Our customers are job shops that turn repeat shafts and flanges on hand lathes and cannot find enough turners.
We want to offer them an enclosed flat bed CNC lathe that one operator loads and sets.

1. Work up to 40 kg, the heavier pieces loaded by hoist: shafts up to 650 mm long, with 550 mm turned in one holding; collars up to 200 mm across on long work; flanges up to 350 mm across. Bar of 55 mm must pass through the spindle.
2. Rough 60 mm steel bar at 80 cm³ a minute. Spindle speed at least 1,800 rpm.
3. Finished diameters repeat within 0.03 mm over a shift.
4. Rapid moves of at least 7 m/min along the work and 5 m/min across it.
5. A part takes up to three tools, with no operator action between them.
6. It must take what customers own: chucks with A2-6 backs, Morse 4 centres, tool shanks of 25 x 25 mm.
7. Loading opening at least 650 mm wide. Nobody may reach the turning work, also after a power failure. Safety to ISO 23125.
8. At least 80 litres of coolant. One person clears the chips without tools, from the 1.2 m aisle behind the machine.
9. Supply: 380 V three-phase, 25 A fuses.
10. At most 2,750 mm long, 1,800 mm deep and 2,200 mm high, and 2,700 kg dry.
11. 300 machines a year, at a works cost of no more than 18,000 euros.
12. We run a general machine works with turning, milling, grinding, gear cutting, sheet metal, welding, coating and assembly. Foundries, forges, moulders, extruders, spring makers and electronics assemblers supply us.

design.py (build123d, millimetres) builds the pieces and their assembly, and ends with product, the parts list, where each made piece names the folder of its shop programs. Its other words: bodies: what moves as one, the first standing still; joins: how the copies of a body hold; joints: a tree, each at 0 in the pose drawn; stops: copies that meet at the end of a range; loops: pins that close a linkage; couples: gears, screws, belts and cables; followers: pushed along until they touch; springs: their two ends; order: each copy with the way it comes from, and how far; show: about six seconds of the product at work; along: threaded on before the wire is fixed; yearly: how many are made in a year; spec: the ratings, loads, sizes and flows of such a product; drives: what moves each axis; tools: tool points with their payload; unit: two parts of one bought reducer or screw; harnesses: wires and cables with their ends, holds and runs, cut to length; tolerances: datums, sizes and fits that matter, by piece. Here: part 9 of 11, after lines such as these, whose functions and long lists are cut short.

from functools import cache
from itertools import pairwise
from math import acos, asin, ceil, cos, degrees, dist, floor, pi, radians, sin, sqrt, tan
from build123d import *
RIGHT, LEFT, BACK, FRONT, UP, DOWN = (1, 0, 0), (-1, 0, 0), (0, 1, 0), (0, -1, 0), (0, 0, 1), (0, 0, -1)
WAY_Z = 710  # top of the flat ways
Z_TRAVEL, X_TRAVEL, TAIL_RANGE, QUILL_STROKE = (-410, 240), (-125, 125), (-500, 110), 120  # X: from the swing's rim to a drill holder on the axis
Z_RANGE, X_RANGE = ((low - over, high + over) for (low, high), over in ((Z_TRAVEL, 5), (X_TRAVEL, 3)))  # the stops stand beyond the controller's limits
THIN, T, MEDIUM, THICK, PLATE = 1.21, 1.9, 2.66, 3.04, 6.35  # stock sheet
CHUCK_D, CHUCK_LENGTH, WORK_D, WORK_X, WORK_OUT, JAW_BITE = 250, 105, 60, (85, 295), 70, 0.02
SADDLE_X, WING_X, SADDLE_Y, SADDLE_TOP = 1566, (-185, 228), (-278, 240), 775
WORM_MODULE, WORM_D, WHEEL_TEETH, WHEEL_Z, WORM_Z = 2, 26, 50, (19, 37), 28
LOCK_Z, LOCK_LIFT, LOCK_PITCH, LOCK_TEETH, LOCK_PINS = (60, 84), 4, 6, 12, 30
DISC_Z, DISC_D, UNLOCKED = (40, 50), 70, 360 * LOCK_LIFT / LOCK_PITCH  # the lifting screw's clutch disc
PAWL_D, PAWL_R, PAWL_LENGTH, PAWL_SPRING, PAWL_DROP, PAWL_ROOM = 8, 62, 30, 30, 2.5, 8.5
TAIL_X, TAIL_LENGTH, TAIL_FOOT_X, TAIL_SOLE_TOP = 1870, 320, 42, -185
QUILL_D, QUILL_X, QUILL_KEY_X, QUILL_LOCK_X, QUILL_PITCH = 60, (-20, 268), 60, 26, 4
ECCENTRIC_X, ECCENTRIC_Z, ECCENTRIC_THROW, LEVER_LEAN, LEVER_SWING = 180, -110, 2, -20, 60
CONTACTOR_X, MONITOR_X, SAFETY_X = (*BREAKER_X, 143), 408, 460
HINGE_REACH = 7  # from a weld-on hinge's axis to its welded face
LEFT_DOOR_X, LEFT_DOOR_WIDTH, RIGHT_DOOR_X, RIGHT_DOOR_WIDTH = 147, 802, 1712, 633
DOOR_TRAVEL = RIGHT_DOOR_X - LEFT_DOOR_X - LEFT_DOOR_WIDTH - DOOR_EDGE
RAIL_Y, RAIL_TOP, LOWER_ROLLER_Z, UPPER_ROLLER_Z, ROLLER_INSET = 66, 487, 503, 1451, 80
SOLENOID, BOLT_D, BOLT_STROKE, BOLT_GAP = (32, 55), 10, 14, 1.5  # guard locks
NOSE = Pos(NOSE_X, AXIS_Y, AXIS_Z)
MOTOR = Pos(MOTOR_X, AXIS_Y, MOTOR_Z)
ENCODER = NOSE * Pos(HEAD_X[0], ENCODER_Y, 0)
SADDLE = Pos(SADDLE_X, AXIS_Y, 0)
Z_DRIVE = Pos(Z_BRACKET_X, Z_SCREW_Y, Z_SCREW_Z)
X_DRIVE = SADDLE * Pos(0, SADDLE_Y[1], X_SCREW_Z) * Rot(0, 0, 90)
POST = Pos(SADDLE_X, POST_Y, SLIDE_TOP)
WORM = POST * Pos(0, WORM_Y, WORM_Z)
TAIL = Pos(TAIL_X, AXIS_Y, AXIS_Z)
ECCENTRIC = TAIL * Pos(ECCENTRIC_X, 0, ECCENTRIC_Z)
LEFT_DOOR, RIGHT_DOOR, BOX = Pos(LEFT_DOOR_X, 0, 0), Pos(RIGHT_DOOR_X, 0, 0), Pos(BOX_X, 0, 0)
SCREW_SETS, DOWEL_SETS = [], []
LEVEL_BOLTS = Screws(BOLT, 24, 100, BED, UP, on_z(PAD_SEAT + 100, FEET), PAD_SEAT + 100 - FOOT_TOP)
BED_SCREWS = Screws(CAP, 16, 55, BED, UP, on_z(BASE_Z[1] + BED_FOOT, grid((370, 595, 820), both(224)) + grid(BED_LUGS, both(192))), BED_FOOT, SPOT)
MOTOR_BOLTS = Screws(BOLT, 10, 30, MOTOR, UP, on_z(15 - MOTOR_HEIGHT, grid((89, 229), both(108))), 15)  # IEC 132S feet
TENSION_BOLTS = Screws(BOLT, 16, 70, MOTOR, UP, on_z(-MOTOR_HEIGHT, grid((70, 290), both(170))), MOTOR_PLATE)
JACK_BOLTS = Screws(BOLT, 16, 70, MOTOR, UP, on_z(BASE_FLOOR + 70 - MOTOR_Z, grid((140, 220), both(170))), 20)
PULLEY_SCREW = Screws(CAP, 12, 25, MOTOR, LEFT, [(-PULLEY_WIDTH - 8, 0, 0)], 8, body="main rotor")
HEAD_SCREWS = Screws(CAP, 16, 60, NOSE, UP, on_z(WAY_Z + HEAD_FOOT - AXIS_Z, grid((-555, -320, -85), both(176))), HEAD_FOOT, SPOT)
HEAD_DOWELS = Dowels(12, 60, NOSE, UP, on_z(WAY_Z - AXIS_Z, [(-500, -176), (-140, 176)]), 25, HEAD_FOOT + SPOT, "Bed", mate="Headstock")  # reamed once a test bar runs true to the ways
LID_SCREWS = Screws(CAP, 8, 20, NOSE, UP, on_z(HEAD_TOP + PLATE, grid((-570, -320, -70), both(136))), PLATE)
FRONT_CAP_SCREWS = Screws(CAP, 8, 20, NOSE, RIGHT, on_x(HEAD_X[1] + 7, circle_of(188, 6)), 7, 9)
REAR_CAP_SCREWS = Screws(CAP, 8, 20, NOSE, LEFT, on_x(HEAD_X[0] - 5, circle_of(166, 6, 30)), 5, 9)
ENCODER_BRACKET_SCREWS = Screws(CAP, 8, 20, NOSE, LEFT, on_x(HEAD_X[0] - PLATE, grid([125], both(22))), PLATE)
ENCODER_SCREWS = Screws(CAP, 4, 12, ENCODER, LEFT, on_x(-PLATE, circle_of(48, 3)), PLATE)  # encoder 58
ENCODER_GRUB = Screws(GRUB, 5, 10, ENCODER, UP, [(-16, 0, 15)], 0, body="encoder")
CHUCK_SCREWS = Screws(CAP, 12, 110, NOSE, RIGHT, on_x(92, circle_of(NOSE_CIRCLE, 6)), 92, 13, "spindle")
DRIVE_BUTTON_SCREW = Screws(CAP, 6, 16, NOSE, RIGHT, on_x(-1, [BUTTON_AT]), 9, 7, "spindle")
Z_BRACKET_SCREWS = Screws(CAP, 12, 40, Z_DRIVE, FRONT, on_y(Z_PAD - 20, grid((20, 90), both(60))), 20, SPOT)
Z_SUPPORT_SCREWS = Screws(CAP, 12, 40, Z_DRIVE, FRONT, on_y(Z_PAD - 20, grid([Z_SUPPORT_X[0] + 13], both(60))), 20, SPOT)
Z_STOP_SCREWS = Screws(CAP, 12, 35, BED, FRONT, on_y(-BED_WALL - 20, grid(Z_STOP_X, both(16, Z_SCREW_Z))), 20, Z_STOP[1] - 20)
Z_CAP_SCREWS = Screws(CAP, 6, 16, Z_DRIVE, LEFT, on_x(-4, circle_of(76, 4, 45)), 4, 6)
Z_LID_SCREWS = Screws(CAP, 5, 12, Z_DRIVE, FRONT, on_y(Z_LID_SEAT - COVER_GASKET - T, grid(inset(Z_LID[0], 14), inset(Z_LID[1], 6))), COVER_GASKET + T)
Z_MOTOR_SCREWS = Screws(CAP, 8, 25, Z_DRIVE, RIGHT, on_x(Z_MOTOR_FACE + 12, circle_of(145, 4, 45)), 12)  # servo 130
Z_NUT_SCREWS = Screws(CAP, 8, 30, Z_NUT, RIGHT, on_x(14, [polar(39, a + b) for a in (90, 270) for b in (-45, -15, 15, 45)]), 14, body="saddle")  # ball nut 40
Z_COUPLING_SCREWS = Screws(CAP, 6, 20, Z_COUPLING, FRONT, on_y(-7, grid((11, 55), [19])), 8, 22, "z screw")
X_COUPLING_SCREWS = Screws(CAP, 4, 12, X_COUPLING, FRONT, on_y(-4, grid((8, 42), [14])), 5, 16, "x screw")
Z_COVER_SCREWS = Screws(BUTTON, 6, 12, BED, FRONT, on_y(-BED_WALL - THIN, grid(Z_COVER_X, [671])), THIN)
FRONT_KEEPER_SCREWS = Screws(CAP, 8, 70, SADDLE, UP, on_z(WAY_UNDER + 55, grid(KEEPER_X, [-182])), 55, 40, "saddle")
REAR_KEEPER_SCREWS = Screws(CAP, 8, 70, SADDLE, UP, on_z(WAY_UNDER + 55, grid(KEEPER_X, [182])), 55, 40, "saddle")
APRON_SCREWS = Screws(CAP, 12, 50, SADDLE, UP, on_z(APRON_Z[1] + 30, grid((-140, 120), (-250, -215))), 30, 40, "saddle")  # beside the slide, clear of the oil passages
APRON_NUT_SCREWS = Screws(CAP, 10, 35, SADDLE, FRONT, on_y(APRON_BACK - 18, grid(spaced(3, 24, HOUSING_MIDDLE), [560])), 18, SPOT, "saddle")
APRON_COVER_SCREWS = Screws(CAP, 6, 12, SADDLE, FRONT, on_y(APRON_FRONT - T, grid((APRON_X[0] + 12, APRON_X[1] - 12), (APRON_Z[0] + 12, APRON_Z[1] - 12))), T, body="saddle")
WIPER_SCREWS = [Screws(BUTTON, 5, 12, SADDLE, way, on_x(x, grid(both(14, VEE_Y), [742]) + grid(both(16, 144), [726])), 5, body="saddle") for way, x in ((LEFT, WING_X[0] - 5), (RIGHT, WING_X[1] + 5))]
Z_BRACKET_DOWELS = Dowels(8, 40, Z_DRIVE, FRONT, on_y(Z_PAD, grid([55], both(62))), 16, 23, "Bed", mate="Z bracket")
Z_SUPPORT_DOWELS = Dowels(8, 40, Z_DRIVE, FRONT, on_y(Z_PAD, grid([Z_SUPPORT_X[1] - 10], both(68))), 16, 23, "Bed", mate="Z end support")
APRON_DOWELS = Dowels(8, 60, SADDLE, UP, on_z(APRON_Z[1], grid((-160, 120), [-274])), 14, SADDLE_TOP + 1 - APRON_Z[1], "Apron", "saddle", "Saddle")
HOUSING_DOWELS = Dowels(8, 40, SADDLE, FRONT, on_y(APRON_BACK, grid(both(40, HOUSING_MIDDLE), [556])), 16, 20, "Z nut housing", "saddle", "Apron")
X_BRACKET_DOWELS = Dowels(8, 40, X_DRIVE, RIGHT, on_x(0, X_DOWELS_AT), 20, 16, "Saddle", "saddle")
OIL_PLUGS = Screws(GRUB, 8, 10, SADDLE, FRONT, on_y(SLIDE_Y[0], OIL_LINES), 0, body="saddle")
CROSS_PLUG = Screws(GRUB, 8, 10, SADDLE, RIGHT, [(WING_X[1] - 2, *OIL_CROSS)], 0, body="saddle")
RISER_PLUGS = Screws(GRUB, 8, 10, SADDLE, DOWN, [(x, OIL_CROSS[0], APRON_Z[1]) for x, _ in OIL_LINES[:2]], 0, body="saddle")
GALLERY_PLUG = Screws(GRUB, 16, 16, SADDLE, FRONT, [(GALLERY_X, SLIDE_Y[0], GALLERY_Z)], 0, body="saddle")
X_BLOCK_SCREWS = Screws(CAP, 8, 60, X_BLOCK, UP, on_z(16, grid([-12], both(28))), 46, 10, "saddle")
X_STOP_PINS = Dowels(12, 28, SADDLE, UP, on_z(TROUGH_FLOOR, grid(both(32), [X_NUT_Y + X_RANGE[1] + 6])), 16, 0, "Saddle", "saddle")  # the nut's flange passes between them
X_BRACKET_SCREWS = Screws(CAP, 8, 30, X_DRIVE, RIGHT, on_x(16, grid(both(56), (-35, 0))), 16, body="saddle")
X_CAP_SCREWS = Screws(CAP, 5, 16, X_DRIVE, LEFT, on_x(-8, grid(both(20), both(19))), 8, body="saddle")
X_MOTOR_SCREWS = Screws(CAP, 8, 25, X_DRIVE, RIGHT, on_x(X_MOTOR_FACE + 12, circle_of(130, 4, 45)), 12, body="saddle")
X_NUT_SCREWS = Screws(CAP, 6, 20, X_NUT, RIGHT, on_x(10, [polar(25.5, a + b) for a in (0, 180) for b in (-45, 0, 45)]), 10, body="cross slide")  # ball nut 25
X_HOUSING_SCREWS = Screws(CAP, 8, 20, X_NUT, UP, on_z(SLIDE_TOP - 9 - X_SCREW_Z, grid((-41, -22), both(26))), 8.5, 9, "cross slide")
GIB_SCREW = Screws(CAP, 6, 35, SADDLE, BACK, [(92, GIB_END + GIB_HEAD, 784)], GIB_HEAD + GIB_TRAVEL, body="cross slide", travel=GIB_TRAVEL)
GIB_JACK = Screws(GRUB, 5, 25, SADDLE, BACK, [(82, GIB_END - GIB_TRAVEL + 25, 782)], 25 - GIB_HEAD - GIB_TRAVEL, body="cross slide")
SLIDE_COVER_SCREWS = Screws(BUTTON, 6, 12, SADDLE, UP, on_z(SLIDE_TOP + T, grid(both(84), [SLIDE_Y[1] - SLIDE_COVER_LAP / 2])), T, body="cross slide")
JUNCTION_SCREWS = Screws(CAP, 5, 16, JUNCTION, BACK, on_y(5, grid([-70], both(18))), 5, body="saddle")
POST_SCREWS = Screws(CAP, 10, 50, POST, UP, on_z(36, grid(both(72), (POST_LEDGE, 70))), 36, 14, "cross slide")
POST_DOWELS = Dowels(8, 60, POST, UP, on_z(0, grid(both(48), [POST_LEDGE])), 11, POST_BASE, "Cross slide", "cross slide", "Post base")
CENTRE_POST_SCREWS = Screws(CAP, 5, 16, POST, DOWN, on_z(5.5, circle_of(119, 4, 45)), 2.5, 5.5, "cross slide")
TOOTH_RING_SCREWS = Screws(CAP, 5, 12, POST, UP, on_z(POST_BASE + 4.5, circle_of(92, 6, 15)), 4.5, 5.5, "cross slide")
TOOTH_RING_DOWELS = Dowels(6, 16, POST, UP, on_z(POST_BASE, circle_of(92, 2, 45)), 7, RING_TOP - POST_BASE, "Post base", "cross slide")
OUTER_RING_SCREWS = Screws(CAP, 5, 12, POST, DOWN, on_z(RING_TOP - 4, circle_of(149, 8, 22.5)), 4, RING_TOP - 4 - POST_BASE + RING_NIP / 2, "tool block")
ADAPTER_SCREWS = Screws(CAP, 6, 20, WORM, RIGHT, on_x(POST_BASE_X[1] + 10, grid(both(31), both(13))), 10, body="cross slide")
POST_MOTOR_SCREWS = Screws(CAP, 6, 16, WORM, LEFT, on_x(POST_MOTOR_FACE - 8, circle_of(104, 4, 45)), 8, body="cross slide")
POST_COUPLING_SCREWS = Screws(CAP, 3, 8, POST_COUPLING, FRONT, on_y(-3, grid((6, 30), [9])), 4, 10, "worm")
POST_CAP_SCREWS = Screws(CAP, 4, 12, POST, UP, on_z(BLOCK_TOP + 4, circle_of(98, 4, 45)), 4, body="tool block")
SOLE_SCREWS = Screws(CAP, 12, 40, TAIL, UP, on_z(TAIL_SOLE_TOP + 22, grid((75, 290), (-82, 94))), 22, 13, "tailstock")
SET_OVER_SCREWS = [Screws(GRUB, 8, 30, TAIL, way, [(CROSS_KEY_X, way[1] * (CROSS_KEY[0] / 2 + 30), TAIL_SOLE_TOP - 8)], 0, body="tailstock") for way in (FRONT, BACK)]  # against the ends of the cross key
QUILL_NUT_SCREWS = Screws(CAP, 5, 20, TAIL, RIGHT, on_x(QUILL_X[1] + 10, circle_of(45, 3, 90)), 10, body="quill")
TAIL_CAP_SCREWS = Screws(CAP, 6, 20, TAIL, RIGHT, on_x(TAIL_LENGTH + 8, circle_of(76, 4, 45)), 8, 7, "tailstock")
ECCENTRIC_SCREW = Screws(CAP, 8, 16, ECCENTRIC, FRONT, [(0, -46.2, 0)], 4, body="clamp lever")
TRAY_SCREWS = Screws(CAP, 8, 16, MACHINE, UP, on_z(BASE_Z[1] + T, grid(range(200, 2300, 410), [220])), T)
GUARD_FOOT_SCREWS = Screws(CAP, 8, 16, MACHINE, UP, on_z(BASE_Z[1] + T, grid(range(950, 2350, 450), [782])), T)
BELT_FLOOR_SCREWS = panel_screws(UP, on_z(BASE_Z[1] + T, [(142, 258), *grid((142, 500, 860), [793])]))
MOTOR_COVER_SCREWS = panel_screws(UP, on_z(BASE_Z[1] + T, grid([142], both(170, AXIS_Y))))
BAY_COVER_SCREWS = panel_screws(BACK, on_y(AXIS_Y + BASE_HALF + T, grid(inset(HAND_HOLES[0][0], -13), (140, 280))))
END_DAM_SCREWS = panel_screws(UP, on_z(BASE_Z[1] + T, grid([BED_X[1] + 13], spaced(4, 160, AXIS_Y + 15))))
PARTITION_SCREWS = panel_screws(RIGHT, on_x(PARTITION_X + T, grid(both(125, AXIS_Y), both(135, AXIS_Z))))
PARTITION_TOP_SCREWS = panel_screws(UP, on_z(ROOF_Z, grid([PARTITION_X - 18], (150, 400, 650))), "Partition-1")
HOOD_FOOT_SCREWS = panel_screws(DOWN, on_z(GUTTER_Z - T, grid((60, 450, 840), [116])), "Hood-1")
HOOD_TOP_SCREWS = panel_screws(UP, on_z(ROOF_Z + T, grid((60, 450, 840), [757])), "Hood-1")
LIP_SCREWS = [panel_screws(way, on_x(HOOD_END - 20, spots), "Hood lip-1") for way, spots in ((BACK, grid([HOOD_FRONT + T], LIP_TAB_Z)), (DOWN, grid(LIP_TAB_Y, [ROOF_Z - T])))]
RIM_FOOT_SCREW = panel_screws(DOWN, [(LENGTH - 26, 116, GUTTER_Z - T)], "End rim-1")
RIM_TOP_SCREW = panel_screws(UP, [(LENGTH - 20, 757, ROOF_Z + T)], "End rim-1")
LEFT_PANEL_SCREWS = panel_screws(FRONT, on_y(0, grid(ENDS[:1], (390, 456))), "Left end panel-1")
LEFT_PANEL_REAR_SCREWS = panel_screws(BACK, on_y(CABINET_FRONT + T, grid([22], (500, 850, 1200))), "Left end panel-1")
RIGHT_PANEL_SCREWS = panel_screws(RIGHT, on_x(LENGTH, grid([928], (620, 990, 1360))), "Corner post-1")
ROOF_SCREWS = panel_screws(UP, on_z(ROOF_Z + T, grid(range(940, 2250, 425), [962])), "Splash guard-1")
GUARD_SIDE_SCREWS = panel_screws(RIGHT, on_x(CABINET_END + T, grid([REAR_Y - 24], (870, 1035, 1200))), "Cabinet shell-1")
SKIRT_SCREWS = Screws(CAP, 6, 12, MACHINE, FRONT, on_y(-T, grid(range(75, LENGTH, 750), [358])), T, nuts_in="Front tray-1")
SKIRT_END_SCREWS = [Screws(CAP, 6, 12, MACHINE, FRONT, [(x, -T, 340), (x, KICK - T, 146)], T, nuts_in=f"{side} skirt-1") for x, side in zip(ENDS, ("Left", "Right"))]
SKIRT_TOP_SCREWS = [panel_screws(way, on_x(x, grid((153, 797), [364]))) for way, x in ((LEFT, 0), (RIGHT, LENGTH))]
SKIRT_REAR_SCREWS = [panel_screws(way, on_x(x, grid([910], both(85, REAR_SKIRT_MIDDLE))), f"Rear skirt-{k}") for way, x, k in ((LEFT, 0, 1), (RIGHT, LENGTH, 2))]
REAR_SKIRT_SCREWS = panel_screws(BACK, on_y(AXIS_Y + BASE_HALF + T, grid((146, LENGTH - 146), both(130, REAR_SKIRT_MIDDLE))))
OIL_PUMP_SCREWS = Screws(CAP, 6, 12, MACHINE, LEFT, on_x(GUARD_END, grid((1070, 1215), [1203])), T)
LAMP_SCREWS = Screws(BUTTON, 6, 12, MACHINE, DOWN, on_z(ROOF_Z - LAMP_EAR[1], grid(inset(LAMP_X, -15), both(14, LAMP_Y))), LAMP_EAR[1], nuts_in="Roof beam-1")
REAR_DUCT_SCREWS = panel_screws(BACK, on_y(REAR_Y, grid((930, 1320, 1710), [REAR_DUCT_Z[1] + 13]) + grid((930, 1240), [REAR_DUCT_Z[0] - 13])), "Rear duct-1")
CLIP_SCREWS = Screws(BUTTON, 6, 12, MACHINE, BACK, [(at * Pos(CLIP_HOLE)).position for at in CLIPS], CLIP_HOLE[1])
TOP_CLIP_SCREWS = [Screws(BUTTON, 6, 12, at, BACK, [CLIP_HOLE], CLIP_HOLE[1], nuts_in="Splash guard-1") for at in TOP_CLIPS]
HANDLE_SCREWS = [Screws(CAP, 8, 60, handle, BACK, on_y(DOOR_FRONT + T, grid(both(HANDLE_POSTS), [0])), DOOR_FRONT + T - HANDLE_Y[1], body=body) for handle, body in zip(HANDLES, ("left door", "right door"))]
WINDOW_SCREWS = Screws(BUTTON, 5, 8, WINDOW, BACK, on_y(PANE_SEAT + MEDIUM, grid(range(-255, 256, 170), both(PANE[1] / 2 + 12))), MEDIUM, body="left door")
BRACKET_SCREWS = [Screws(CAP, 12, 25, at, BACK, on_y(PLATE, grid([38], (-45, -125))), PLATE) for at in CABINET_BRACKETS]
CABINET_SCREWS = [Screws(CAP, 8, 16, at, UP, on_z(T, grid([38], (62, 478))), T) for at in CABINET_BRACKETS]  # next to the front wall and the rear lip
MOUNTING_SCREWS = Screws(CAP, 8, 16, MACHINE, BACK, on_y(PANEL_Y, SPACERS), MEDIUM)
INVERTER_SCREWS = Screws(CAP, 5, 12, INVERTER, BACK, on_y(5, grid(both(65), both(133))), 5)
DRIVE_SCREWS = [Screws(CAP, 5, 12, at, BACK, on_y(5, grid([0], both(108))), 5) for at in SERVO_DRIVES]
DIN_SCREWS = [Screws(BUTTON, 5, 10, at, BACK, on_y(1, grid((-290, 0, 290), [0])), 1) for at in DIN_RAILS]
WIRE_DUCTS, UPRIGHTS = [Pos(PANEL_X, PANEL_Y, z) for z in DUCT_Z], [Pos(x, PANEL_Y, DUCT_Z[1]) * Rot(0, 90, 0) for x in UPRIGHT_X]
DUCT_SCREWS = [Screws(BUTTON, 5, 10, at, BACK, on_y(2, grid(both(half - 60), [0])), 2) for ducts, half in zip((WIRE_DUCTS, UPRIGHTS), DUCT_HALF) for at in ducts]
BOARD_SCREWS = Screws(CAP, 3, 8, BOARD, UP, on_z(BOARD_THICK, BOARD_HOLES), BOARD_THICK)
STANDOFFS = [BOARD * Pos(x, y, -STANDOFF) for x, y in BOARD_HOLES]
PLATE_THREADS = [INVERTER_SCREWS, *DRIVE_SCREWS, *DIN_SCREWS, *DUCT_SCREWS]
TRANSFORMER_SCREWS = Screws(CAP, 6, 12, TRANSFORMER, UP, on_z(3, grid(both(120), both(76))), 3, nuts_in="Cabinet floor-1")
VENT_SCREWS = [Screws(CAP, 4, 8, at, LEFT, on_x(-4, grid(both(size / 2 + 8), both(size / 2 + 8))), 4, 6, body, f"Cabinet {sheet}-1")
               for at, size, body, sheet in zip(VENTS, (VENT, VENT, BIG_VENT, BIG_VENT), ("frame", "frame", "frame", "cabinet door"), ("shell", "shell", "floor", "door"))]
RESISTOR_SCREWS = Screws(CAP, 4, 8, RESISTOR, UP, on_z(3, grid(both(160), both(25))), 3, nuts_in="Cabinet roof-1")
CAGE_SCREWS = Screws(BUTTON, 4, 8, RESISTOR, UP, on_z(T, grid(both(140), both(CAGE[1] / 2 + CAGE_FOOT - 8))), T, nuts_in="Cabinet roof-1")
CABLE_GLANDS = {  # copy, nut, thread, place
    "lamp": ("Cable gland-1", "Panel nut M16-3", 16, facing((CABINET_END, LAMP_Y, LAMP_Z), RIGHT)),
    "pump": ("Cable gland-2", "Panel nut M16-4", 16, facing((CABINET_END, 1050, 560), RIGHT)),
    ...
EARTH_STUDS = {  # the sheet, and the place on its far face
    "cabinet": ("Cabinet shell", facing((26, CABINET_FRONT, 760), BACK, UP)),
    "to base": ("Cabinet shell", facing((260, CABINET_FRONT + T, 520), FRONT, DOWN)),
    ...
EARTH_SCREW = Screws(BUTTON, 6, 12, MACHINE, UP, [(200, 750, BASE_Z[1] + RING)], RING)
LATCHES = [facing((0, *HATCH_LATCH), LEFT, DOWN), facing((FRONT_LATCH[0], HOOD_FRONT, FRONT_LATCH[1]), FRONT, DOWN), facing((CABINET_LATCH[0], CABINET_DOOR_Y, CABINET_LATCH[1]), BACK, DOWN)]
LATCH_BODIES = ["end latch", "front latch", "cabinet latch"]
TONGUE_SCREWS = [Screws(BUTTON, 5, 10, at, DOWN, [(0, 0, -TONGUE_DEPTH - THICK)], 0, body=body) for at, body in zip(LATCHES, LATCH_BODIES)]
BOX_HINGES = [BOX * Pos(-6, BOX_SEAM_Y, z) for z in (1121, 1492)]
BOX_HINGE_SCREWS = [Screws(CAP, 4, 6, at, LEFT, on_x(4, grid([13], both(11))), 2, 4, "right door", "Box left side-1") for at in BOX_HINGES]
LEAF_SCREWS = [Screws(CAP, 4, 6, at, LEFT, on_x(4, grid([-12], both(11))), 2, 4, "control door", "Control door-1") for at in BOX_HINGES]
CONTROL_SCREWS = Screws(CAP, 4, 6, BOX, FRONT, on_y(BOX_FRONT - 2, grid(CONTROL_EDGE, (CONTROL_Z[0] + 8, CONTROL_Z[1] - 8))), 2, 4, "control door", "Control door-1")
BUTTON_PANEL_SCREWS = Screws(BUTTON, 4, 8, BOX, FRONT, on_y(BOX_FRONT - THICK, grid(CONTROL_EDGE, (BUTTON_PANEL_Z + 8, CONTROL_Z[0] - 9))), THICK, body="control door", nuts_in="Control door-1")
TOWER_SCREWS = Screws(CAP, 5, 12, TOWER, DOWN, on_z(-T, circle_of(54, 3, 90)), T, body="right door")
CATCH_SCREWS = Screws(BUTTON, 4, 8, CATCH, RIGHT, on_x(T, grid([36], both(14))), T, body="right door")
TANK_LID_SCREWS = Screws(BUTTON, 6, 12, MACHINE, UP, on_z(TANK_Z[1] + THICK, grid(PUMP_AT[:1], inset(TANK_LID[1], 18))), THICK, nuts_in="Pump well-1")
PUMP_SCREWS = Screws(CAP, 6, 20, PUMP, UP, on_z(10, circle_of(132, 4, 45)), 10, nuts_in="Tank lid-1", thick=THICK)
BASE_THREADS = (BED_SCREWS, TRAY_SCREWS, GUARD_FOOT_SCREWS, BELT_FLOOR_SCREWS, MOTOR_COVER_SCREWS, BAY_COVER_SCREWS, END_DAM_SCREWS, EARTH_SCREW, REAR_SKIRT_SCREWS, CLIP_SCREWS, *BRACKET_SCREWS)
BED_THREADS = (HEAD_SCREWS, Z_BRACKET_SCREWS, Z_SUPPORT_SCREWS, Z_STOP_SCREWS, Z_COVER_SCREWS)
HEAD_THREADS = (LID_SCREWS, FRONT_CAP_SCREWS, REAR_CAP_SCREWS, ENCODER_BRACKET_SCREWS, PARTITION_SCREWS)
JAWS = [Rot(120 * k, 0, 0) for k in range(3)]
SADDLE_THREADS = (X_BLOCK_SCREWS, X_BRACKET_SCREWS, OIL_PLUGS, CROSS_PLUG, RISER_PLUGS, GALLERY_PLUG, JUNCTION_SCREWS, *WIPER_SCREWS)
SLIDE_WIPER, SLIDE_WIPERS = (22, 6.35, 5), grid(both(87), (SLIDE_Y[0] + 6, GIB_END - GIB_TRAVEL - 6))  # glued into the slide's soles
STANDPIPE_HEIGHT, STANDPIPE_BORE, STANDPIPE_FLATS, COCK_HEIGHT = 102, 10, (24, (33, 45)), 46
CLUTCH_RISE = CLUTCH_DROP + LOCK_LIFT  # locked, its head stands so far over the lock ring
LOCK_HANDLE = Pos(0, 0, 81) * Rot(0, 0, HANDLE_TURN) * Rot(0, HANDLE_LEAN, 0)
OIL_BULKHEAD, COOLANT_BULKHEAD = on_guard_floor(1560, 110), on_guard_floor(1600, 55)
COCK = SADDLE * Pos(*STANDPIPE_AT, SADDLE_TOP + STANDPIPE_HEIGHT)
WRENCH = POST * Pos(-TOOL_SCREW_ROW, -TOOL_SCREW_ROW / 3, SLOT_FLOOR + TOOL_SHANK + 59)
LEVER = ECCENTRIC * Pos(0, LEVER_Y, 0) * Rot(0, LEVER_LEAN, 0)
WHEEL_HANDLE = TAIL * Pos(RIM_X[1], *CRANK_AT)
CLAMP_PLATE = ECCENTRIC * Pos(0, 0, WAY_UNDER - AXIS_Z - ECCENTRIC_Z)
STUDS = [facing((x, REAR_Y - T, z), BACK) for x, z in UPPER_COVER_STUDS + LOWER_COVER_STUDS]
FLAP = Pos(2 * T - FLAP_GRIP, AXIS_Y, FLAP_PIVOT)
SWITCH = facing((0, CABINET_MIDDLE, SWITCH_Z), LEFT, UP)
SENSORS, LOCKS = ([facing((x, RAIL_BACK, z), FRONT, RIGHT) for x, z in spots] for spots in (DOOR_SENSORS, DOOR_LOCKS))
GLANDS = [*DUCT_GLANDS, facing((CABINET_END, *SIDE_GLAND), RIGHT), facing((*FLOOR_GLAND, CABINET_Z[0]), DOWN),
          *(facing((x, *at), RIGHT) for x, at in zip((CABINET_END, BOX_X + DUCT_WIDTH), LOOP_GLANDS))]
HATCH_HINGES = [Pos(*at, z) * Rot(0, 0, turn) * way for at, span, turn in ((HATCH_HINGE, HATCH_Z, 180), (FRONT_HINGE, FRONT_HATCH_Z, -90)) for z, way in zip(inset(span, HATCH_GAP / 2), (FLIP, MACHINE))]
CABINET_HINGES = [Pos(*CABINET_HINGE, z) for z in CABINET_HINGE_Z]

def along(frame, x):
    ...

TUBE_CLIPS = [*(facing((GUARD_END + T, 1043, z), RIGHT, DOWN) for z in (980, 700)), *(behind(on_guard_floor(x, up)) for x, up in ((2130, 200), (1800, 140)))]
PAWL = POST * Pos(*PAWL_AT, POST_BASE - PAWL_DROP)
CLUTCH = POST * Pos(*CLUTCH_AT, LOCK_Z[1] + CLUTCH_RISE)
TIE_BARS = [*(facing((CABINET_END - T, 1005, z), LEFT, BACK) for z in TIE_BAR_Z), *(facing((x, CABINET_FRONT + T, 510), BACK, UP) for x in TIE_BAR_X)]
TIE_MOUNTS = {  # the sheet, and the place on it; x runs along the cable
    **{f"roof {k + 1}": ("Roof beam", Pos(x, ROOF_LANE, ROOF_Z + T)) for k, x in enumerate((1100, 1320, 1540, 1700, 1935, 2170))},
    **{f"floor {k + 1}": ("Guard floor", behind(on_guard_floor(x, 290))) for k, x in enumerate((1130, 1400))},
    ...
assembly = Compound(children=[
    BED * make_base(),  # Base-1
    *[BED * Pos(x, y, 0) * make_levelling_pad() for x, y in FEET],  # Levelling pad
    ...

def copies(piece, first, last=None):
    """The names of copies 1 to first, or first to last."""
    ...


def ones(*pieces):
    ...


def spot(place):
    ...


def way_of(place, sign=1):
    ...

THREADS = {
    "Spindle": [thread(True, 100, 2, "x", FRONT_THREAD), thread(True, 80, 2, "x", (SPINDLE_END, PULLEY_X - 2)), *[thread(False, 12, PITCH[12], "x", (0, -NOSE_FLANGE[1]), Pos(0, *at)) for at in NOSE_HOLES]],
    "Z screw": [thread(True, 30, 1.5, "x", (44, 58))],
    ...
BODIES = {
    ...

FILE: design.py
    "cabinet door": ["Cabinet door-1", "Door filter-1", "Latch housing-3", "Panel nut M22-3"] + copies("Hinge socket half", 5, 6),
    "cabinet latch": ["Latch handle-3", "Cabinet tongue-1"],
    "main switch": ["Main switch knob-1"],
    "left lock": ["Lock bolt-1"],
    "right lock": ["Lock bolt-2"],
}
for screw_set in SCREW_SETS:
    BODIES[screw_set.body] += [*screw_set.names, *screw_set.nuts]
for dowel_set in DOWEL_SETS:
    BODIES[dowel_set.body] += dowel_set.names
ON_SHEETS = [[f"{piece}-{k}", f"{sheet}-1", how] for piece, table, how in (("Tie mount", TIE_MOUNTS, "glue"), ("Earth stud", EARTH_STUDS, "press")) for k, (sheet, _) in enumerate(table.values(), 1)]
EARTH_NUTS = [(f"Nut M5-{len(STUDS) + k}", f"{sheet}-1") for k, (sheet, _) in enumerate(EARTH_STUDS.values(), 1)]
for members in BODIES.values():
    members += [copy for copy, sheet, *_ in ON_SHEETS + EARTH_NUTS if sheet in members]


def joined(how, host, *others):
    return [[other, host, how] for other in others]


BREAKERS = ones("Spindle breaker", "Transformer breaker") + copies("Overload breaker", 2)
BEARING_SEATS = [("NN3020K", 1, "Spindle", "Headstock"), ("7020", 2, "Spindle", "Headstock"), ("NN3018K", 1, "Spindle", "Headstock"), ("7206", 2, "Z screw", "Z bracket"),
                 ("3205", 1, "Z screw"), ("7203", 2, "X screw", "X bracket"), ("3202", 1, "X screw"), ("6201", 2, "Worm")]  # the other outer rings slide in their seats
JOINS = [
    *[[c, f"{seat}-1", "press"] for name, count, *seats in BEARING_SEATS for ring, seat in zip(("inner", "outer"), seats) for c in copies(f"{name} {ring} ring", count)],  # only the spindle's inner rings are tight; the others are push fits, clamped or floating
    *[[nut, s.nuts_in, "press"] for s in SCREW_SETS for nut in s.nuts],
    *[[name, s.host, "press"] for s in DOWEL_SETS for name in s.names], *[[name, f"{s.mate}-1", "press"] for s in DOWEL_SETS if s.mate for name in s.names],
    *joined("press", "Headstock-1", *copies("Blanking plug", 2)), *[[f"{axis} shaft seal-1", f"{axis} bearing cap-1", "press"] for axis in "XZ"],
    *joined("press", "Z end support-1", "Support shaft seal-1", "Support end cover-1"),
    *joined("press", "Tool block-1", "Ball oiler-4", *copies("Dowel 10x40", 2)),
    ["Drive button-1", "Spindle-1", "press"],
    ["Circlip 25-1", "Z screw-1", "snap"], ["Circlip 15-1", "X screw-1", "snap"],
    ["Ball oiler-1", "Cross slide-1", "press"], *joined("press", "Tailstock body-1", *copies("Ball oiler", 2, 3)),
    *joined("glue", "Guard end-1", *copies("Tube clip", 2)), *joined("glue", "Guard floor-1", *copies("Tube clip", 3, 4)),
    ["Dowel 10x40-3", "Tailstock body-1", "press"],
    ["Dead centre-1", "Quill-1", "press"], *joined("press", "Coolant nozzle-1", "Nozzle tip-1", "Nozzle connector-1"),  # a self-holding taper, and balls that snap into their sockets
    *joined("clamp", "Z coupling-1", "Z screw-1", "Z servo shaft-1"),
    *joined("clamp", "X coupling-1", "X screw-1", "X servo shaft-1"),
    *joined("clamp", "Post coupling-1", "Worm-1", "Post motor shaft-1"),
    *joined("glue", "Saddle-1", "Flat liner-1", *copies("Vee liner", 2)), *joined("glue", "Cross slide-1", *copies("Slide wiper", len(SLIDE_WIPERS))),
    ["Station magnet-1", "Post cap-1", "glue"], ["Sill-1", "Front tray-1", "glue"], ["Door seal-1", "Cabinet shell-1", "glue"],
    ["Door edge-1", "Dark door rib-2", "glue"], ["Seam seal-1", "Lower rear cover-1", "glue"], ["Duct seal-1", "Duct flange-1", "glue"],
    ["Box seal-1", "Control door-1", "glue"], ["Duct plug-1", "Duct floor-1", "snap"],
    *joined("glue", "Partition-1", "Front partition seal-1", "Rear partition seal-1"),
    *joined("glue", "Base-1", "Front tray-1", "Guard floor-1", "End dam-1"),  # their feet and screws are bedded in the sealant
    *joined("glue", "Pan sealant-1", *ones("Base", "Front tray", "Guard floor", "End dam", "Right end panel", "Partition", "Cabinet shell")), *joined("glue", "Gutter sealant-1", *ones("Front tray", "Left end panel", "Hood")),
    *joined("glue", "Pendant-1", *copies("Pendant magnet", 2)),
    *joined("magnet", "Box right side-1", *copies("Pendant magnet", 2)),
    *joined("press", "Splash guard-1", *copies("Cover stud", 8)),
    *ON_SHEETS, *joined("press", "Mounting plate-1", *copies("Standoff", len(STANDOFFS))), ["Switch block-1", "Main switch-1", "clamp"],  # the block is held by its maker's latch
    *[[f"{duct} cover-{k + 1}", f"{duct}-{k + 1}", "snap"] for duct, places in (("Wire duct", WIRE_DUCTS), ("Upright duct", UPRIGHTS)) for k in range(len(places))],
    # All welds are MIG stitches, but those of the tank, the end dam, the guard floor, the wheel cover, the control box and the ducts, which are continuous.
    ["Lower rail-1", "Front tray-1", "weld"], ["Rail ledge-1", "Lower rail-1", "weld"], ["Upper rail-1", "Roof beam-1", "weld"],
    *joined("weld", "Left end panel-1", "Hood-1", "Skirt cleat-1", "Latch keeper-1", "Sensor bracket-1", *copies("Hinge pin half", 2)),
    *joined("weld", "Hood-1", "Latch keeper-2", "Sensor bracket-2", *copies("Hinge pin half", 3, 4)),
    *joined("weld", "End hatch-1", "Bore tube-1", *copies("Hinge socket half", 2)),
    *joined("weld", "Front hatch-1", *copies("Hinge socket half", 3, 4)),
    *joined("weld", "Cabinet door-1", *copies("Hinge socket half", 5, 6)),
    *joined("weld", "Right end panel-1", "End rim-1", "End dam-1", "Skirt cleat-2", "Wheel cover-1", *copies("Wheel cover end", 2)), ["Door jamb-1", "End rim-1", "weld"],
    *joined("weld", "Wheel cover-1", *copies("Wheel cover end", 2)),
    *joined("weld", "Guard end-1", "Splash guard-1", "Corner post-1", "Guard floor-1"), ["Guard floor-1", "Splash guard-1", "weld"],
    *joined("weld", "Left door-1", *copies("Dark door rib", 2), *copies("Roller pad", 2), "Window surround-1"),
    *joined("weld", "Right door-1", *copies("White door rib", 2), *copies("Roller pad", 3, 4), "Box left side-1", "Box right side-1", "Box top-1", "Box chin-1", "Cable duct-1", "Duct floor-1"),
    *joined("weld", "Box frame-1", *ones("Box left side", "Box right side", "Box top", "Box chin"), *copies("Box collar", 2)), ["Box collar-1", "Box collar-2", "weld"],
    *joined("weld", "Duct floor-1", "Cable duct-1", "Duct end-1"), ["Cable duct-1", "Box top-1", "weld"],
    *joined("weld", "Box top-1", "Box left side-1", "Box right side-1"),
    *joined("weld", "Box chin-1", "Box left side-1", "Box right side-1", "Pocket liner-1"),
    *joined("weld", "Pocket liner-1", *copies("Pocket end", 2)),
    ["Duct end-1", "Cable duct-1", "weld"], *joined("weld", "Rear duct-1", "Rear duct end-1", "Duct flange-1"),
    *joined("weld", "Cabinet shell-1", "Cabinet roof-1", "Cabinet floor-1", *copies("Plate spacer", 6), *copies("Tie bar", len(TIE_BARS)), *copies("Hinge pin half", 5, 6)),
    *joined("weld", "Tank trough-1", "Tank baffle-1", "Tank end-1", "Tank rear end-1"), *joined("weld", "Tank rear end-1", *copies("Tank socket", 2), *copies("Tank lug", 2)),
    *joined("snap", "DIN rail-1", *BREAKERS, "Servo breaker-1", "Control breaker-1", "Earth bar-1", "Control supply-1"),
    *joined("snap", "DIN rail-2", "Safety relay-1", "Standstill monitor-1", *copies("Contactor", len(CONTACTOR_X))),
    *joined("snap", "DIN rail-3", *copies("Terminal row", 2)),
    *joined("weld", "Pump well-1", "Tank trough-1", "Well end-1"), *[[runner, wall, "weld"] for runner in copies("Tray runner", 2) for wall in ones("Tank end", "Tank baffle", "Tank rear end")],
    ["Tank trough-1", "Base-1", "rests"], *[[f"Chip tray-{k}", under, "rests"] for k in (1, 2) for under in ("Tank trough-1", f"Tray runner-{k}")],
]


def joint(name, kind, on, at, axis, span=None, moves=None, **more):
    return {"name": name, "type": kind, "on": on, "moves": moves or name, "at": spot(at), "axis": axis, **({"range": span} if span else {}), **more}


HATCH_SWING = 2 * degrees(acos((T + HINGE_REACH) / sqrt((T + HINGE_REACH) ** 2 + 15**2)))
JOINTS = [
    joint("spindle", "hinge", "frame", NOSE, RIGHT),
    joint("main rotor", "hinge", "frame", MOTOR, RIGHT),
    joint("encoder", "hinge", "frame", ENCODER, RIGHT),
    *[joint(f"jaw {k + 1}", "slide", "spindle", NOSE * jaw * Pos(90, 0, 80), way_of(jaw), (-27, 25), after={"workpiece": WORK_OUT}, holds_by=[f"Chuck jaw-{k + 1}", "Chuck body-1"]) for k, jaw in enumerate(JAWS)],  # the scroll moves all three together
    joint("workpiece", "slide", "spindle", along(NOSE, WORK_X[0]), RIGHT, (0, WORK_OUT), comes_out=True, holds_by=["Workpiece-1", "Chuck jaw-1"]),
    joint("z axis", "slide", "frame", SADDLE * Pos(0, 0, WAY_Z), RIGHT, Z_RANGE, "saddle"),

    joint("z screw", "hinge", "frame", Z_DRIVE, RIGHT),
    joint("x axis", "slide", "saddle", SADDLE * Pos(0, -90, SADDLE_TOP), BACK, X_RANGE, "cross slide"),
    joint("x screw", "hinge", "saddle", X_DRIVE, BACK),
    joint("cock", "hinge", "saddle", COCK * Pos(0, 0, COCK_HEIGHT / 2), RIGHT, (0, 90), holds_by=["Cock plug-1", "Coolant cock-1"]),
    joint("index", "hinge", "cross slide", POST, UP, moves="tool block", after={"lifting screw": UNLOCKED}),
    joint("worm", "hinge", "cross slide", WORM, RIGHT),
    joint("worm wheel", "hinge", "cross slide", POST, UP),
    joint("lifting screw", "hinge", "tool block", POST, UP, (0, UNLOCKED), after={"index": 0}, holds_by=["Lifting screw-1", "Lock ring-1"]),
    joint("lock ring", "slide", "tool block", POST * Pos(0, 0, LOCK_Z[0]), UP, (0, LOCK_LIFT)),
    joint("pawl", "slide", "tool block", PAWL, UP, (0, PAWL_DROP + 0.5)),
    joint("clutch pin", "slide", "lock ring", CLUTCH, UP, (-CLUTCH_RISE, 0.5)),
    joint("wrench", "slide", "tool block", WRENCH, UP, (0, 30), loose=True),
    joint("tailstock", "slide", "frame", CLAMP_PLATE, RIGHT, TAIL_RANGE, after={"clamp lever": LEVER_SWING, "z axis": Z_TRAVEL[0]}, holds_by=["Clamp plate-1", "Bed-1"]),
    joint("clamp lever", "hinge", "tailstock", ECCENTRIC, BACK, (0, LEVER_SWING), holds_by=["Eccentric shaft-1", "Eye bolt-1"]),
    joint("eye bolt", "slide", "tailstock", ECCENTRIC, UP),
    joint("handwheel", "hinge", "tailstock", along(TAIL, TAIL_LENGTH), LEFT, (0, 360 * QUILL_STROKE / QUILL_PITCH), after={"quill lock": 90}),
    joint("wheel handle", "hinge", "handwheel", WHEEL_HANDLE, RIGHT),
    joint("quill", "slide", "tailstock", TAIL, LEFT, (0, QUILL_STROKE), holds_by=["Lock pad-1", "Quill-1"]),
    joint("quill lock", "screw", "tailstock", TAIL * Pos(QUILL_LOCK_X, 0, 50), UP, (0, 90), pitch=1.75),
    joint("left door", "slide", "frame", LEFT_DOOR * Pos(LEFT_DOOR_WIDTH / 2, RAIL_Y, RAIL_TOP), RIGHT, (0, DOOR_TRAVEL)),
    joint("right door", "slide", "frame", RIGHT_DOOR * Pos(RIGHT_DOOR_WIDTH / 2, RAIL_Y, RAIL_TOP), RIGHT, (-DOOR_TRAVEL, 0)),
    joint("left lock", "slide", "frame", LOCKS[0], FRONT, (0, BOLT_STROKE), after={"left door": DOOR_TRAVEL}),
    joint("right lock", "slide", "frame", LOCKS[1], FRONT, (0, BOLT_STROKE)),
    joint("control door", "hinge", "right door", BOX_HINGES[0], DOWN, (0, 180), holds_by="hand"),  # shut, the magnet catch holds it
    joint("end hatch", "hinge", "frame", HATCH_HINGES[0], DOWN, (0, round(HATCH_SWING - 0.5)), after={"end latch": 90}, holds_by="hand"),
    joint("front hatch", "hinge", "frame", HATCH_HINGES[2], DOWN, (0, round(HATCH_SWING - 0.5)), after={"front latch": 90, "left door": DOOR_TRAVEL}, holds_by="hand"),
    joint("cabinet door", "hinge", "frame", CABINET_HINGES[0], DOWN, (0, 148), after={"cabinet latch": 90}, holds_by="hand"),
    *[joint(latch, "hinge", door, at, way_of(at), (0, 90), holds_by=[f"Latch handle-{k + 1}", f"Latch housing-{k + 1}"]) for k, (latch, door, at) in enumerate(zip(LATCH_BODIES, ("end hatch", "front hatch", "cabinet door"), LATCHES))],
    joint("bore flap", "hinge", "end hatch", FLAP, RIGHT, holds_by=["Wave washer-1", "Bore flap-1"]),
    joint("main switch", "hinge", "frame", SWITCH, LEFT, (0, 90), holds_by=["Main switch knob-1", "Main switch-1"]),
]
STOPS = [
    ("z axis", Z_RANGE[0], "Z nut housing-1", "Saddle buffer-1"), ("z axis", Z_RANGE[1], "Z nut housing-1", "Saddle buffer-2"),
    ("x axis", X_RANGE[0], "X nut housing-1", "X end support-1"), ("x axis", X_RANGE[1], "X nut housing-1", X_STOP_PINS.names[0]),
    ("tailstock", TAIL_RANGE[0], "Clamp plate-1", "Tailstock buffer-1"), ("tailstock", TAIL_RANGE[1], "Clamp plate-1", "Tailstock buffer-2"),
    ("clamp lever", LEVER_SWING, "Clamp lever-1", "Dowel 10x40-3"),
    ("lifting screw", UNLOCKED, "Lifting screw-1", "Clutch pin-1"), ("clutch pin", -CLUTCH_RISE, "Clutch pin-1", "Lock ring-1"),
    ("end hatch", 0, "End hatch-1", "Latch keeper-1"), ("front hatch", 0, "Front hatch-1", "Latch keeper-2"),
    ("left door", 0, "Dark door rib-1", "Door buffer-1"), ("left door", DOOR_TRAVEL, "Door edge-1", "White door rib-1"),
    ("right door", 0, "White door rib-2", "Door buffer-2"), ("right door", -DOOR_TRAVEL, "White door rib-1", "Door edge-1"),
    *[(f"{side} lock", at, f"Lock bolt-{k}", f"Guard lock-{k}") for k, side in enumerate(("left", "right"), 1) for at in (0, BOLT_STROKE)],
]


# ---------------------------------------------------------------- order of assembly
def put(names, way=None, travel=60, **more):
    names = [names] if isinstance(names, str) else names
    return [{"put": [n if n[0] == "@" or n.rpartition("-")[2].isdigit() else f"{n}-1" for n in names], **({"from": way, "travel": travel} if way else {}), **more}]


def fasten(*sets):
    return [step for s in sets for step in put(s.names, s.way, s.length + s.sunk + 1)]


def pin(*sets):
    return [step for s in sets for step in put(s.names, s.way, s.seat + s.reach + 1)]


def lead_in(s, *moves, which=slice(None)):
    """Screws that come to their holes round a corner."""
    return put(s.names[which], path=[tuple(Vector(s.way) * (s.length + s.sunk + 1)), *moves])


def levelling(first, side):
    return put(copies("Nut M24", 6)[first::2], path=[(0, 0, 2), (0, 100 * side, 0)]) + put(LEVEL_BOLTS.names[first::2], path=[(0, 0, 88), (0, 100 * side, 0)])


def group(name, steps, way=None, travel=60, **more):
    return [{"group": name, "steps": steps}] + put("@" + name, way, travel, **more)


def nuts(sheet):
    """Presses a sheet's clinch nuts in, side by side."""
    sides = {}
    for name, place in (nut for s in SCREW_SETS if s.nuts_in == sheet for nut in s.nuts.items()):
        sides.setdefault(tuple(round(c, 4) for c in way_of(place)), []).append(name)
    return [step for way, names in sides.items() for step in put(names, way, 6)]


def nutted(sheet):
    return put(sheet) + nuts(put(sheet)[0]["put"][0])


def earthed(sheet):
    return [step for k, (host, at) in enumerate(EARTH_STUDS.values()) if host == sheet for step in put(f"Earth stud-{k + 1}", way_of(at, -1), 15) + put(EARTH_NUTS[k][0], way_of(at), 15)]


def glands(*names):
    return [step for copy, nut, _, at in map(CABLE_GLANDS.get, names) for step in put(copy, way_of(at), 15) + put(nut, path=[way_of(at, -70), (0, 450, 0)])]


def mounts(*sheets, travel=15):
    return [step for k, (host, at) in enumerate(TIE_MOUNTS.values(), 1) if host in sheets for step in put(f"Tie mount-{k}", way_of(at), travel)]


def bearing(name, k, way, travel):
    return put([f"{name} inner ring-{k}", f"{name} outer ring-{k}"], way, travel)


def hinges(first, way):
    return [step for k in (first, first + 1) for step in put([f"Hinge pin half-{k}", f"Hinge socket half-{k}"], way, 20)]


def latch(k, tongue):
    out, inside = way_of(LATCHES[k - 1]), way_of(LATCHES[k - 1], -1)
    return put([f"Latch housing-{k}", f"Latch handle-{k}"], out, 20) + put(f"Panel nut M22-{k}", inside, 15) + put(tongue, inside, 10) + fasten(TONGUE_SCREWS[k - 1])


def bulkhead(name, at, nut):
    over, under = way_of(at), way_of(at, -1)
    return put(f"{name} bulkhead", over, 30) + put(nut, under, 30) + put(f"{name} elbow-2", under, 20) + put(f"{name} elbow-3", over, 20)


def door_frame(panel, rib, first):
    return put(panel) + put(f"{rib}-1", LEFT) + put(f"{rib}-2", RIGHT) + put(copies("Roller pad", first, first + 1), BACK)


def door_fittings(k):
    pair = (2 * k - 1, 2 * k)
    return (put(copies("Lower roller", *pair), BACK, 30) + put(copies("Upper roller", *pair), BACK, 20) + put(copies("Nut M8", *pair), FRONT, 15)
            + put(copies("Handle post", *pair), FRONT) + put(f"Handle bar-{k}", FRONT) + fasten(HANDLE_SCREWS[k - 1]))


MOTOR_STEPS = put("Motor plate") + fasten(JACK_BOLTS) + put(["Main motor case", "Main motor shaft"], UP) + fasten(MOTOR_BOLTS) + put("Motor pulley", LEFT, 90) + put("Pulley washer", LEFT) + put("Lock washer", LEFT) + fasten(PULLEY_SCREW)
SPINDLE_STEPS = (put("Spindle") + put("Drive button", RIGHT, 30) + fasten(DRIVE_BUTTON_SCREW) + put("Front cap", LEFT, 760) + put("Front setting ring", LEFT, 740) + bearing("NN3020K", 1, LEFT, 730) + put(["Inner spacer", "Outer spacer"], LEFT, 700)
                 + bearing("7020", 1, LEFT, 700) + bearing("7020", 2, LEFT, 700) + put("Nut spacer", LEFT, 650) + put("Locknut KMK20", LEFT, 650))
ENCODER_STEPS = put("Encoder bracket") + put(["Encoder case", "Encoder shaft"], RIGHT) + fasten(ENCODER_SCREWS) + put("Encoder pulley", LEFT) + fasten(ENCODER_GRUB)
HEADSTOCK_STEPS = (put("Headstock") + group("spindle", SPINDLE_STEPS, RIGHT, 740) + fasten(FRONT_CAP_SCREWS) + put("Rear setting ring", LEFT, 240) + bearing("NN3018K", 1, LEFT, 230) + put("Rear cap", LEFT, 200) + fasten(REAR_CAP_SCREWS)
                   + put("Rear sleeve", LEFT, 200) + put("Spindle key", UP) + put("Spindle toothed pulley", LEFT, 170) + group("encoder", ENCODER_STEPS, BACK, 120) + fasten(ENCODER_BRACKET_SCREWS)
                   + put("Encoder belt", in_place="wound") + put("Spindle pulley", LEFT, 140) + put("Locknut KMK16", LEFT) + put("Headstock lid", UP) + fasten(LID_SCREWS))  # the belt is endless, and pushed on from the end
Z_DRIVE_STEPS = (put(["Z screw", "Z nut"]) + put("Z nut housing", LEFT, 680) + fasten(Z_NUT_SCREWS) + group("z cap", put("Z bearing cap") + put("Z shaft seal", LEFT), RIGHT, 120) + bearing("7206", 1, RIGHT, 100) + bearing("7206", 2, RIGHT, 100)
                 + put("Z spacer", RIGHT, 70) + put("Locknut KMK6", RIGHT) + put("Z bracket", RIGHT, 110) + fasten(Z_CAP_SCREWS) + put("Support shaft seal", LEFT, 40) + bearing("3205", 1, LEFT, 40) + put("Circlip 25", LEFT, 10) + put("Oil union", DOWN, 20) + put("Z end support", LEFT)
                 + put("Support end cover", LEFT, 20) + put("Z coupling", RIGHT, 100) + put(["Z servo case", "Z servo shaft"], RIGHT, 70) + fasten(Z_MOTOR_SCREWS, Z_COUPLING_SCREWS)
                 + put("Z bracket gasket", FRONT) + put("Z bracket lid", FRONT) + fasten(Z_LID_SCREWS))
X_DRIVE_STEPS = (put(["X screw", "X nut"]) + put("X nut housing", FRONT, 230) + fasten(X_NUT_SCREWS) + group("x cap", put("X bearing cap") + put("X shaft seal", FRONT), BACK, 90) + bearing("7203", 1, BACK, 80) + bearing("7203", 2, BACK, 80)
                 + put("X spacer", BACK) + put("Locknut KMK3", BACK) + put("X bracket", BACK, 80) + fasten(X_CAP_SCREWS) + bearing("3202", 1, FRONT, 30) + put("Circlip 15", FRONT, 10)
                 + put("X coupling", BACK, 100) + put(["X servo case", "X servo shaft"], BACK, 70) + fasten(X_MOTOR_SCREWS, X_COUPLING_SCREWS))
SADDLE_STEPS = (put("Saddle") + put(copies("Metering plug", 2), DOWN) + put(copies("Metering plug", 3, 5), UP) + put(["Flat liner", *copies("Vee liner", 2)], DOWN) + fasten(OIL_PLUGS, CROSS_PLUG, RISER_PLUGS, GALLERY_PLUG)
                + put("Metering unit", DOWN) + put("X end support", UP, 70) + fasten(X_BLOCK_SCREWS))
WHEEL_STEPS = put("Centre post") + put("Thrust bearing 51105-1", UP, 200) + put("Worm wheel", UP, 200)
LIFT_STEPS = put("Lifting screw") + put("Wheel key", RIGHT, 20) + put("Lock ring", UP, 40, lead=-LOCK_PITCH, at=spot(POST)) + put("Clutch pin", UP)
POST_STEPS = (put("Post base") + group("centre post", WHEEL_STEPS, DOWN, 210) + fasten(CENTRE_POST_SCREWS) + put("Worm", RIGHT, 190, lead=pi * WORM_MODULE, at=spot(WORM))
              + bearing("6201", 1, LEFT, 30) + bearing("6201", 2, RIGHT, 90) + put("Worm plug", LEFT, 20) + put("Motor adapter", RIGHT, 80) + fasten(ADAPTER_SCREWS)
              + put("Post coupling", RIGHT) + put(["Post motor case", "Post motor shaft"], RIGHT) + fasten(POST_MOTOR_SCREWS, POST_COUPLING_SCREWS) + put("Tooth ring", UP, 160) + fasten(TOOTH_RING_SCREWS)
              + pin(TOOTH_RING_DOWELS) + put("Post seal", UP, 160))
TURRET_STEPS = (put("Tool block") + put("Ball oiler-4", UP) + put(copies("Dowel 10x40", 2), DOWN) + put("Clutch spring", DOWN, 90) + group("lifting screw", LIFT_STEPS, DOWN) + put("Outer tooth ring", DOWN) + fasten(OUTER_RING_SCREWS)
                + put("Pawl spring", DOWN, 80) + put("Pawl", DOWN))
BLOCK_STEPS = (group("tool block", TURRET_STEPS, UP, 190) + put("Thrust sleeve", UP, 120) + put("Thrust bearing 51105-2", UP) + put("Locknut KMK5", UP)
               + put("Panel nut M16-9", UP) + put("Station sensor", UP) + group("post cap", put("Post cap") + put("Station magnet", DOWN), UP) + fasten(POST_CAP_SCREWS) + put("Turning tool", BACK) + put(copies("Tool screw", 12), UP))
TAILSTOCK_STEPS = (put("Tailstock body") + put(copies("Ball oiler", 2, 3), UP) + put("Dowel 10x40-3", BACK) + put("Eye bolt", DOWN, 120) + put("Eccentric shaft", BACK, 170) + put("Eccentric washer", FRONT) + fasten(ECCENTRIC_SCREW)
                   + put("Cross key", DOWN) + put("Tailstock sole", DOWN, 120) + fasten(*SET_OVER_SCREWS, SOLE_SCREWS) + put("Clamp lever", way_of(LEVER)) + put("Ball knob", way_of(LEVER)) + put("Clamp plate", DOWN) + put("Nut M16", DOWN)
                   + group("quill", put("Quill") + put("Quill nut", RIGHT) + fasten(QUILL_NUT_SCREWS), LEFT, 310) + put("Quill key", BACK) + put("Quill screw", RIGHT, 250, lead=-QUILL_PITCH, at=spot(TAIL)) + put("Thrust bearing 51103", RIGHT, 110)
                   + put("Tailstock cap", RIGHT, 100) + fasten(TAIL_CAP_SCREWS) + put("Handwheel key", UP) + put("Handwheel", RIGHT) + put("Washer M12", RIGHT) + put("Nut M12", RIGHT) + put(["Handle spindle", "Wheel handle"], RIGHT)
                   + put("Dead centre", LEFT, 120) + put("Lock pad", UP) + put("Lock screw", UP) + put("Lock handle", way_of(LOCK_HANDLE)))
PLATE_STEPS = (put("Mounting plate") + put(copies("Standoff", len(STANDOFFS)), FRONT) + put(["Inverter", *copies("Servo drive", 2), *copies("DIN rail", 3), *copies("Wire duct", 3), *copies("Upright duct", 2)], BACK)
               + fasten(*PLATE_THREADS) + put("Relay board", BACK) + fasten(BOARD_SCREWS)
               + put([*BREAKERS, "Servo breaker", "Control breaker", "Earth bar", "Control supply", "Safety relay", "Standstill monitor", *copies("Contactor", len(CONTACTOR_X)), *copies("Terminal row", 2)], BACK))
CABINET_STEPS = (nutted("Cabinet shell") + group("cabinet floor", nutted("Cabinet floor"), DOWN) + group("cabinet roof", nutted("Cabinet roof"), UP) + put(copies("Hinge pin half", 5, 6), BACK) + put(copies("Plate spacer", 6), BACK, 480)
                 + put(copies("Tie bar", 3), path=[(-60, 0, 0), (0, 450, 0)]) + put(copies("Tie bar", 4, 5), path=[(0, 30, 0), (0, 0, 50), (0, 450, 0)]) + earthed("Cabinet shell")
                 + glands("encoder", "lamp", "hatches") + mounts("Cabinet shell", travel=480) + put("Floor fan", DOWN, 80)
                 + group("mounting plate", PLATE_STEPS, BACK, 460) + fasten(MOUNTING_SCREWS) + put("Transformer", path=[(0, 0, 45), (0, 400, 0)]) + lead_in(TRANSFORMER_SCREWS, (0, 0, 270), (0, 400, 0))
                 + put(["Filter fan", "Outlet filter"], LEFT) + fasten(*VENT_SCREWS[:3]) + put(["Main switch", "Main switch knob"], LEFT, 80) + put("Panel nut M22-4", RIGHT, 80) + put("Switch block", path=[(60, 0, 0), (0, 300, 0)])
                 + put(["Braking resistor", "Supply gland"], UP) + fasten(RESISTOR_SCREWS) + put("Resistor cage", UP) + fasten(CAGE_SCREWS) + put("Panel nut M40", path=[(0, 0, -60), (60, 0, 0), (0, 300, 0)])
                 + put("Conduit gland-4", DOWN) + put("Panel nut M32-4", path=[(0, 0, 60), (-30, 0, 0), (0, 420, 0)]))
CABINET_DOOR_STEPS = nutted("Cabinet door") + put(copies("Hinge socket half", 5, 6), RIGHT) + earthed("Cabinet door") + put(["Latch housing-3", "Latch handle-3"], BACK, 20) + put("Panel nut M22-3", FRONT, 15)

HEAD_COVER_STEPS = (nutted("Left end panel") + put(["Skirt cleat-1", "Latch keeper-1", "Sensor bracket-1"], RIGHT) + group("end hatch", put("End hatch") + put("Bore tube", RIGHT), LEFT, 200) + hinges(1, RIGHT) + group("hood", nutted("Hood"), RIGHT) + put(["Latch keeper-2", "Sensor bracket-2"], BACK)
                    + put("Front hatch", FRONT) + hinges(3, BACK) + put("Wave washer", LEFT) + put("Bore flap", LEFT) + put("Flap rivet", LEFT, 15) + latch(1, "Latch tongue-1") + latch(2, "Latch tongue-2")
                    + put("Panel nut M12-3", RIGHT) + put("Panel nut M12-4", BACK) + put(copies("Door sensor", 3, 4), UP, 45) + mounts("Hood"))
GUARD_STEPS = (nutted("Splash guard") + put("Guard floor", DOWN) + put("Guard end", RIGHT, 150) + group("corner post", nutted("Corner post"), RIGHT, 150) + put(copies("Cover stud", 8), FRONT)
               + put("Cover gasket", BACK) + put("Lower rear cover", BACK) + put("Seam seal", BACK) + put("Upper rear cover", BACK) + put(copies("Nut M5", 8), BACK)
               + group("rear duct", nutted("Rear duct") + put("Rear duct end", RIGHT) + put("Duct flange", LEFT) + put("Duct seal", LEFT) + put(copies("Conduit gland", 2), way_of(GLANDS[0])) + put(copies("Panel nut M32", 2), path=[way_of(GLANDS[0], -9), (0, 130, 0)]), FRONT) + fasten(REAR_DUCT_SCREWS)
               + group("oil pump", put("Oil pump") + put("Oil elbow-1", FRONT), RIGHT) + fasten(OIL_PUMP_SCREWS) + bulkhead("Oil", OIL_BULKHEAD, "Panel nut M16-2") + bulkhead("Coolant", COOLANT_BULKHEAD, "Panel nut M22-9")
               + mounts("Guard floor", "Guard end") + put(copies("Tube clip", 2), RIGHT) + put(copies("Tube clip", 3, 4), way_of(TUBE_CLIPS[2])) + put(copies("Conduit clip", 4, 5), UP) + fasten(*TOP_CLIP_SCREWS))
ROOF_STEPS = (nutted("Roof beam") + put("Upper rail", UP) + put("Work lamp", DOWN) + fasten(LAMP_SCREWS)
              + put(copies("Door sensor", 2), BACK) + [step for k in (1, 2) for step in put([f"Guard lock-{k}", f"Lock bolt-{k}"], BACK)]
              + put(copies("Panel nut M12", 2) + copies("Panel nut M16", 7, 8), FRONT, 35) + mounts("Roof beam"))
LEFT_DOOR_STEPS = (door_frame("Left door", "Dark door rib", 1) + put("Window surround", BACK) + put("Window gasket", BACK) + put("Window pane", BACK) + put("Window frame", BACK)
                   + fasten(WINDOW_SCREWS) + door_fittings(1) + put("Door edge", RIGHT))
CONTROL_STEPS = (nutted("Control door") + earthed("Control door") + mounts("Control door") + put("Box seal", BACK) + put(["Controller", "Screen", "Program keypad", "Machine keypad"], FRONT, 90) + fasten(CONTROL_SCREWS) + put("Button panel", FRONT) + fasten(BUTTON_PANEL_SCREWS)
                 + put(["Emergency stop", "Red button", *copies("Green button", 2)], FRONT) + put(copies("Panel nut M22", 5, 8), BACK))
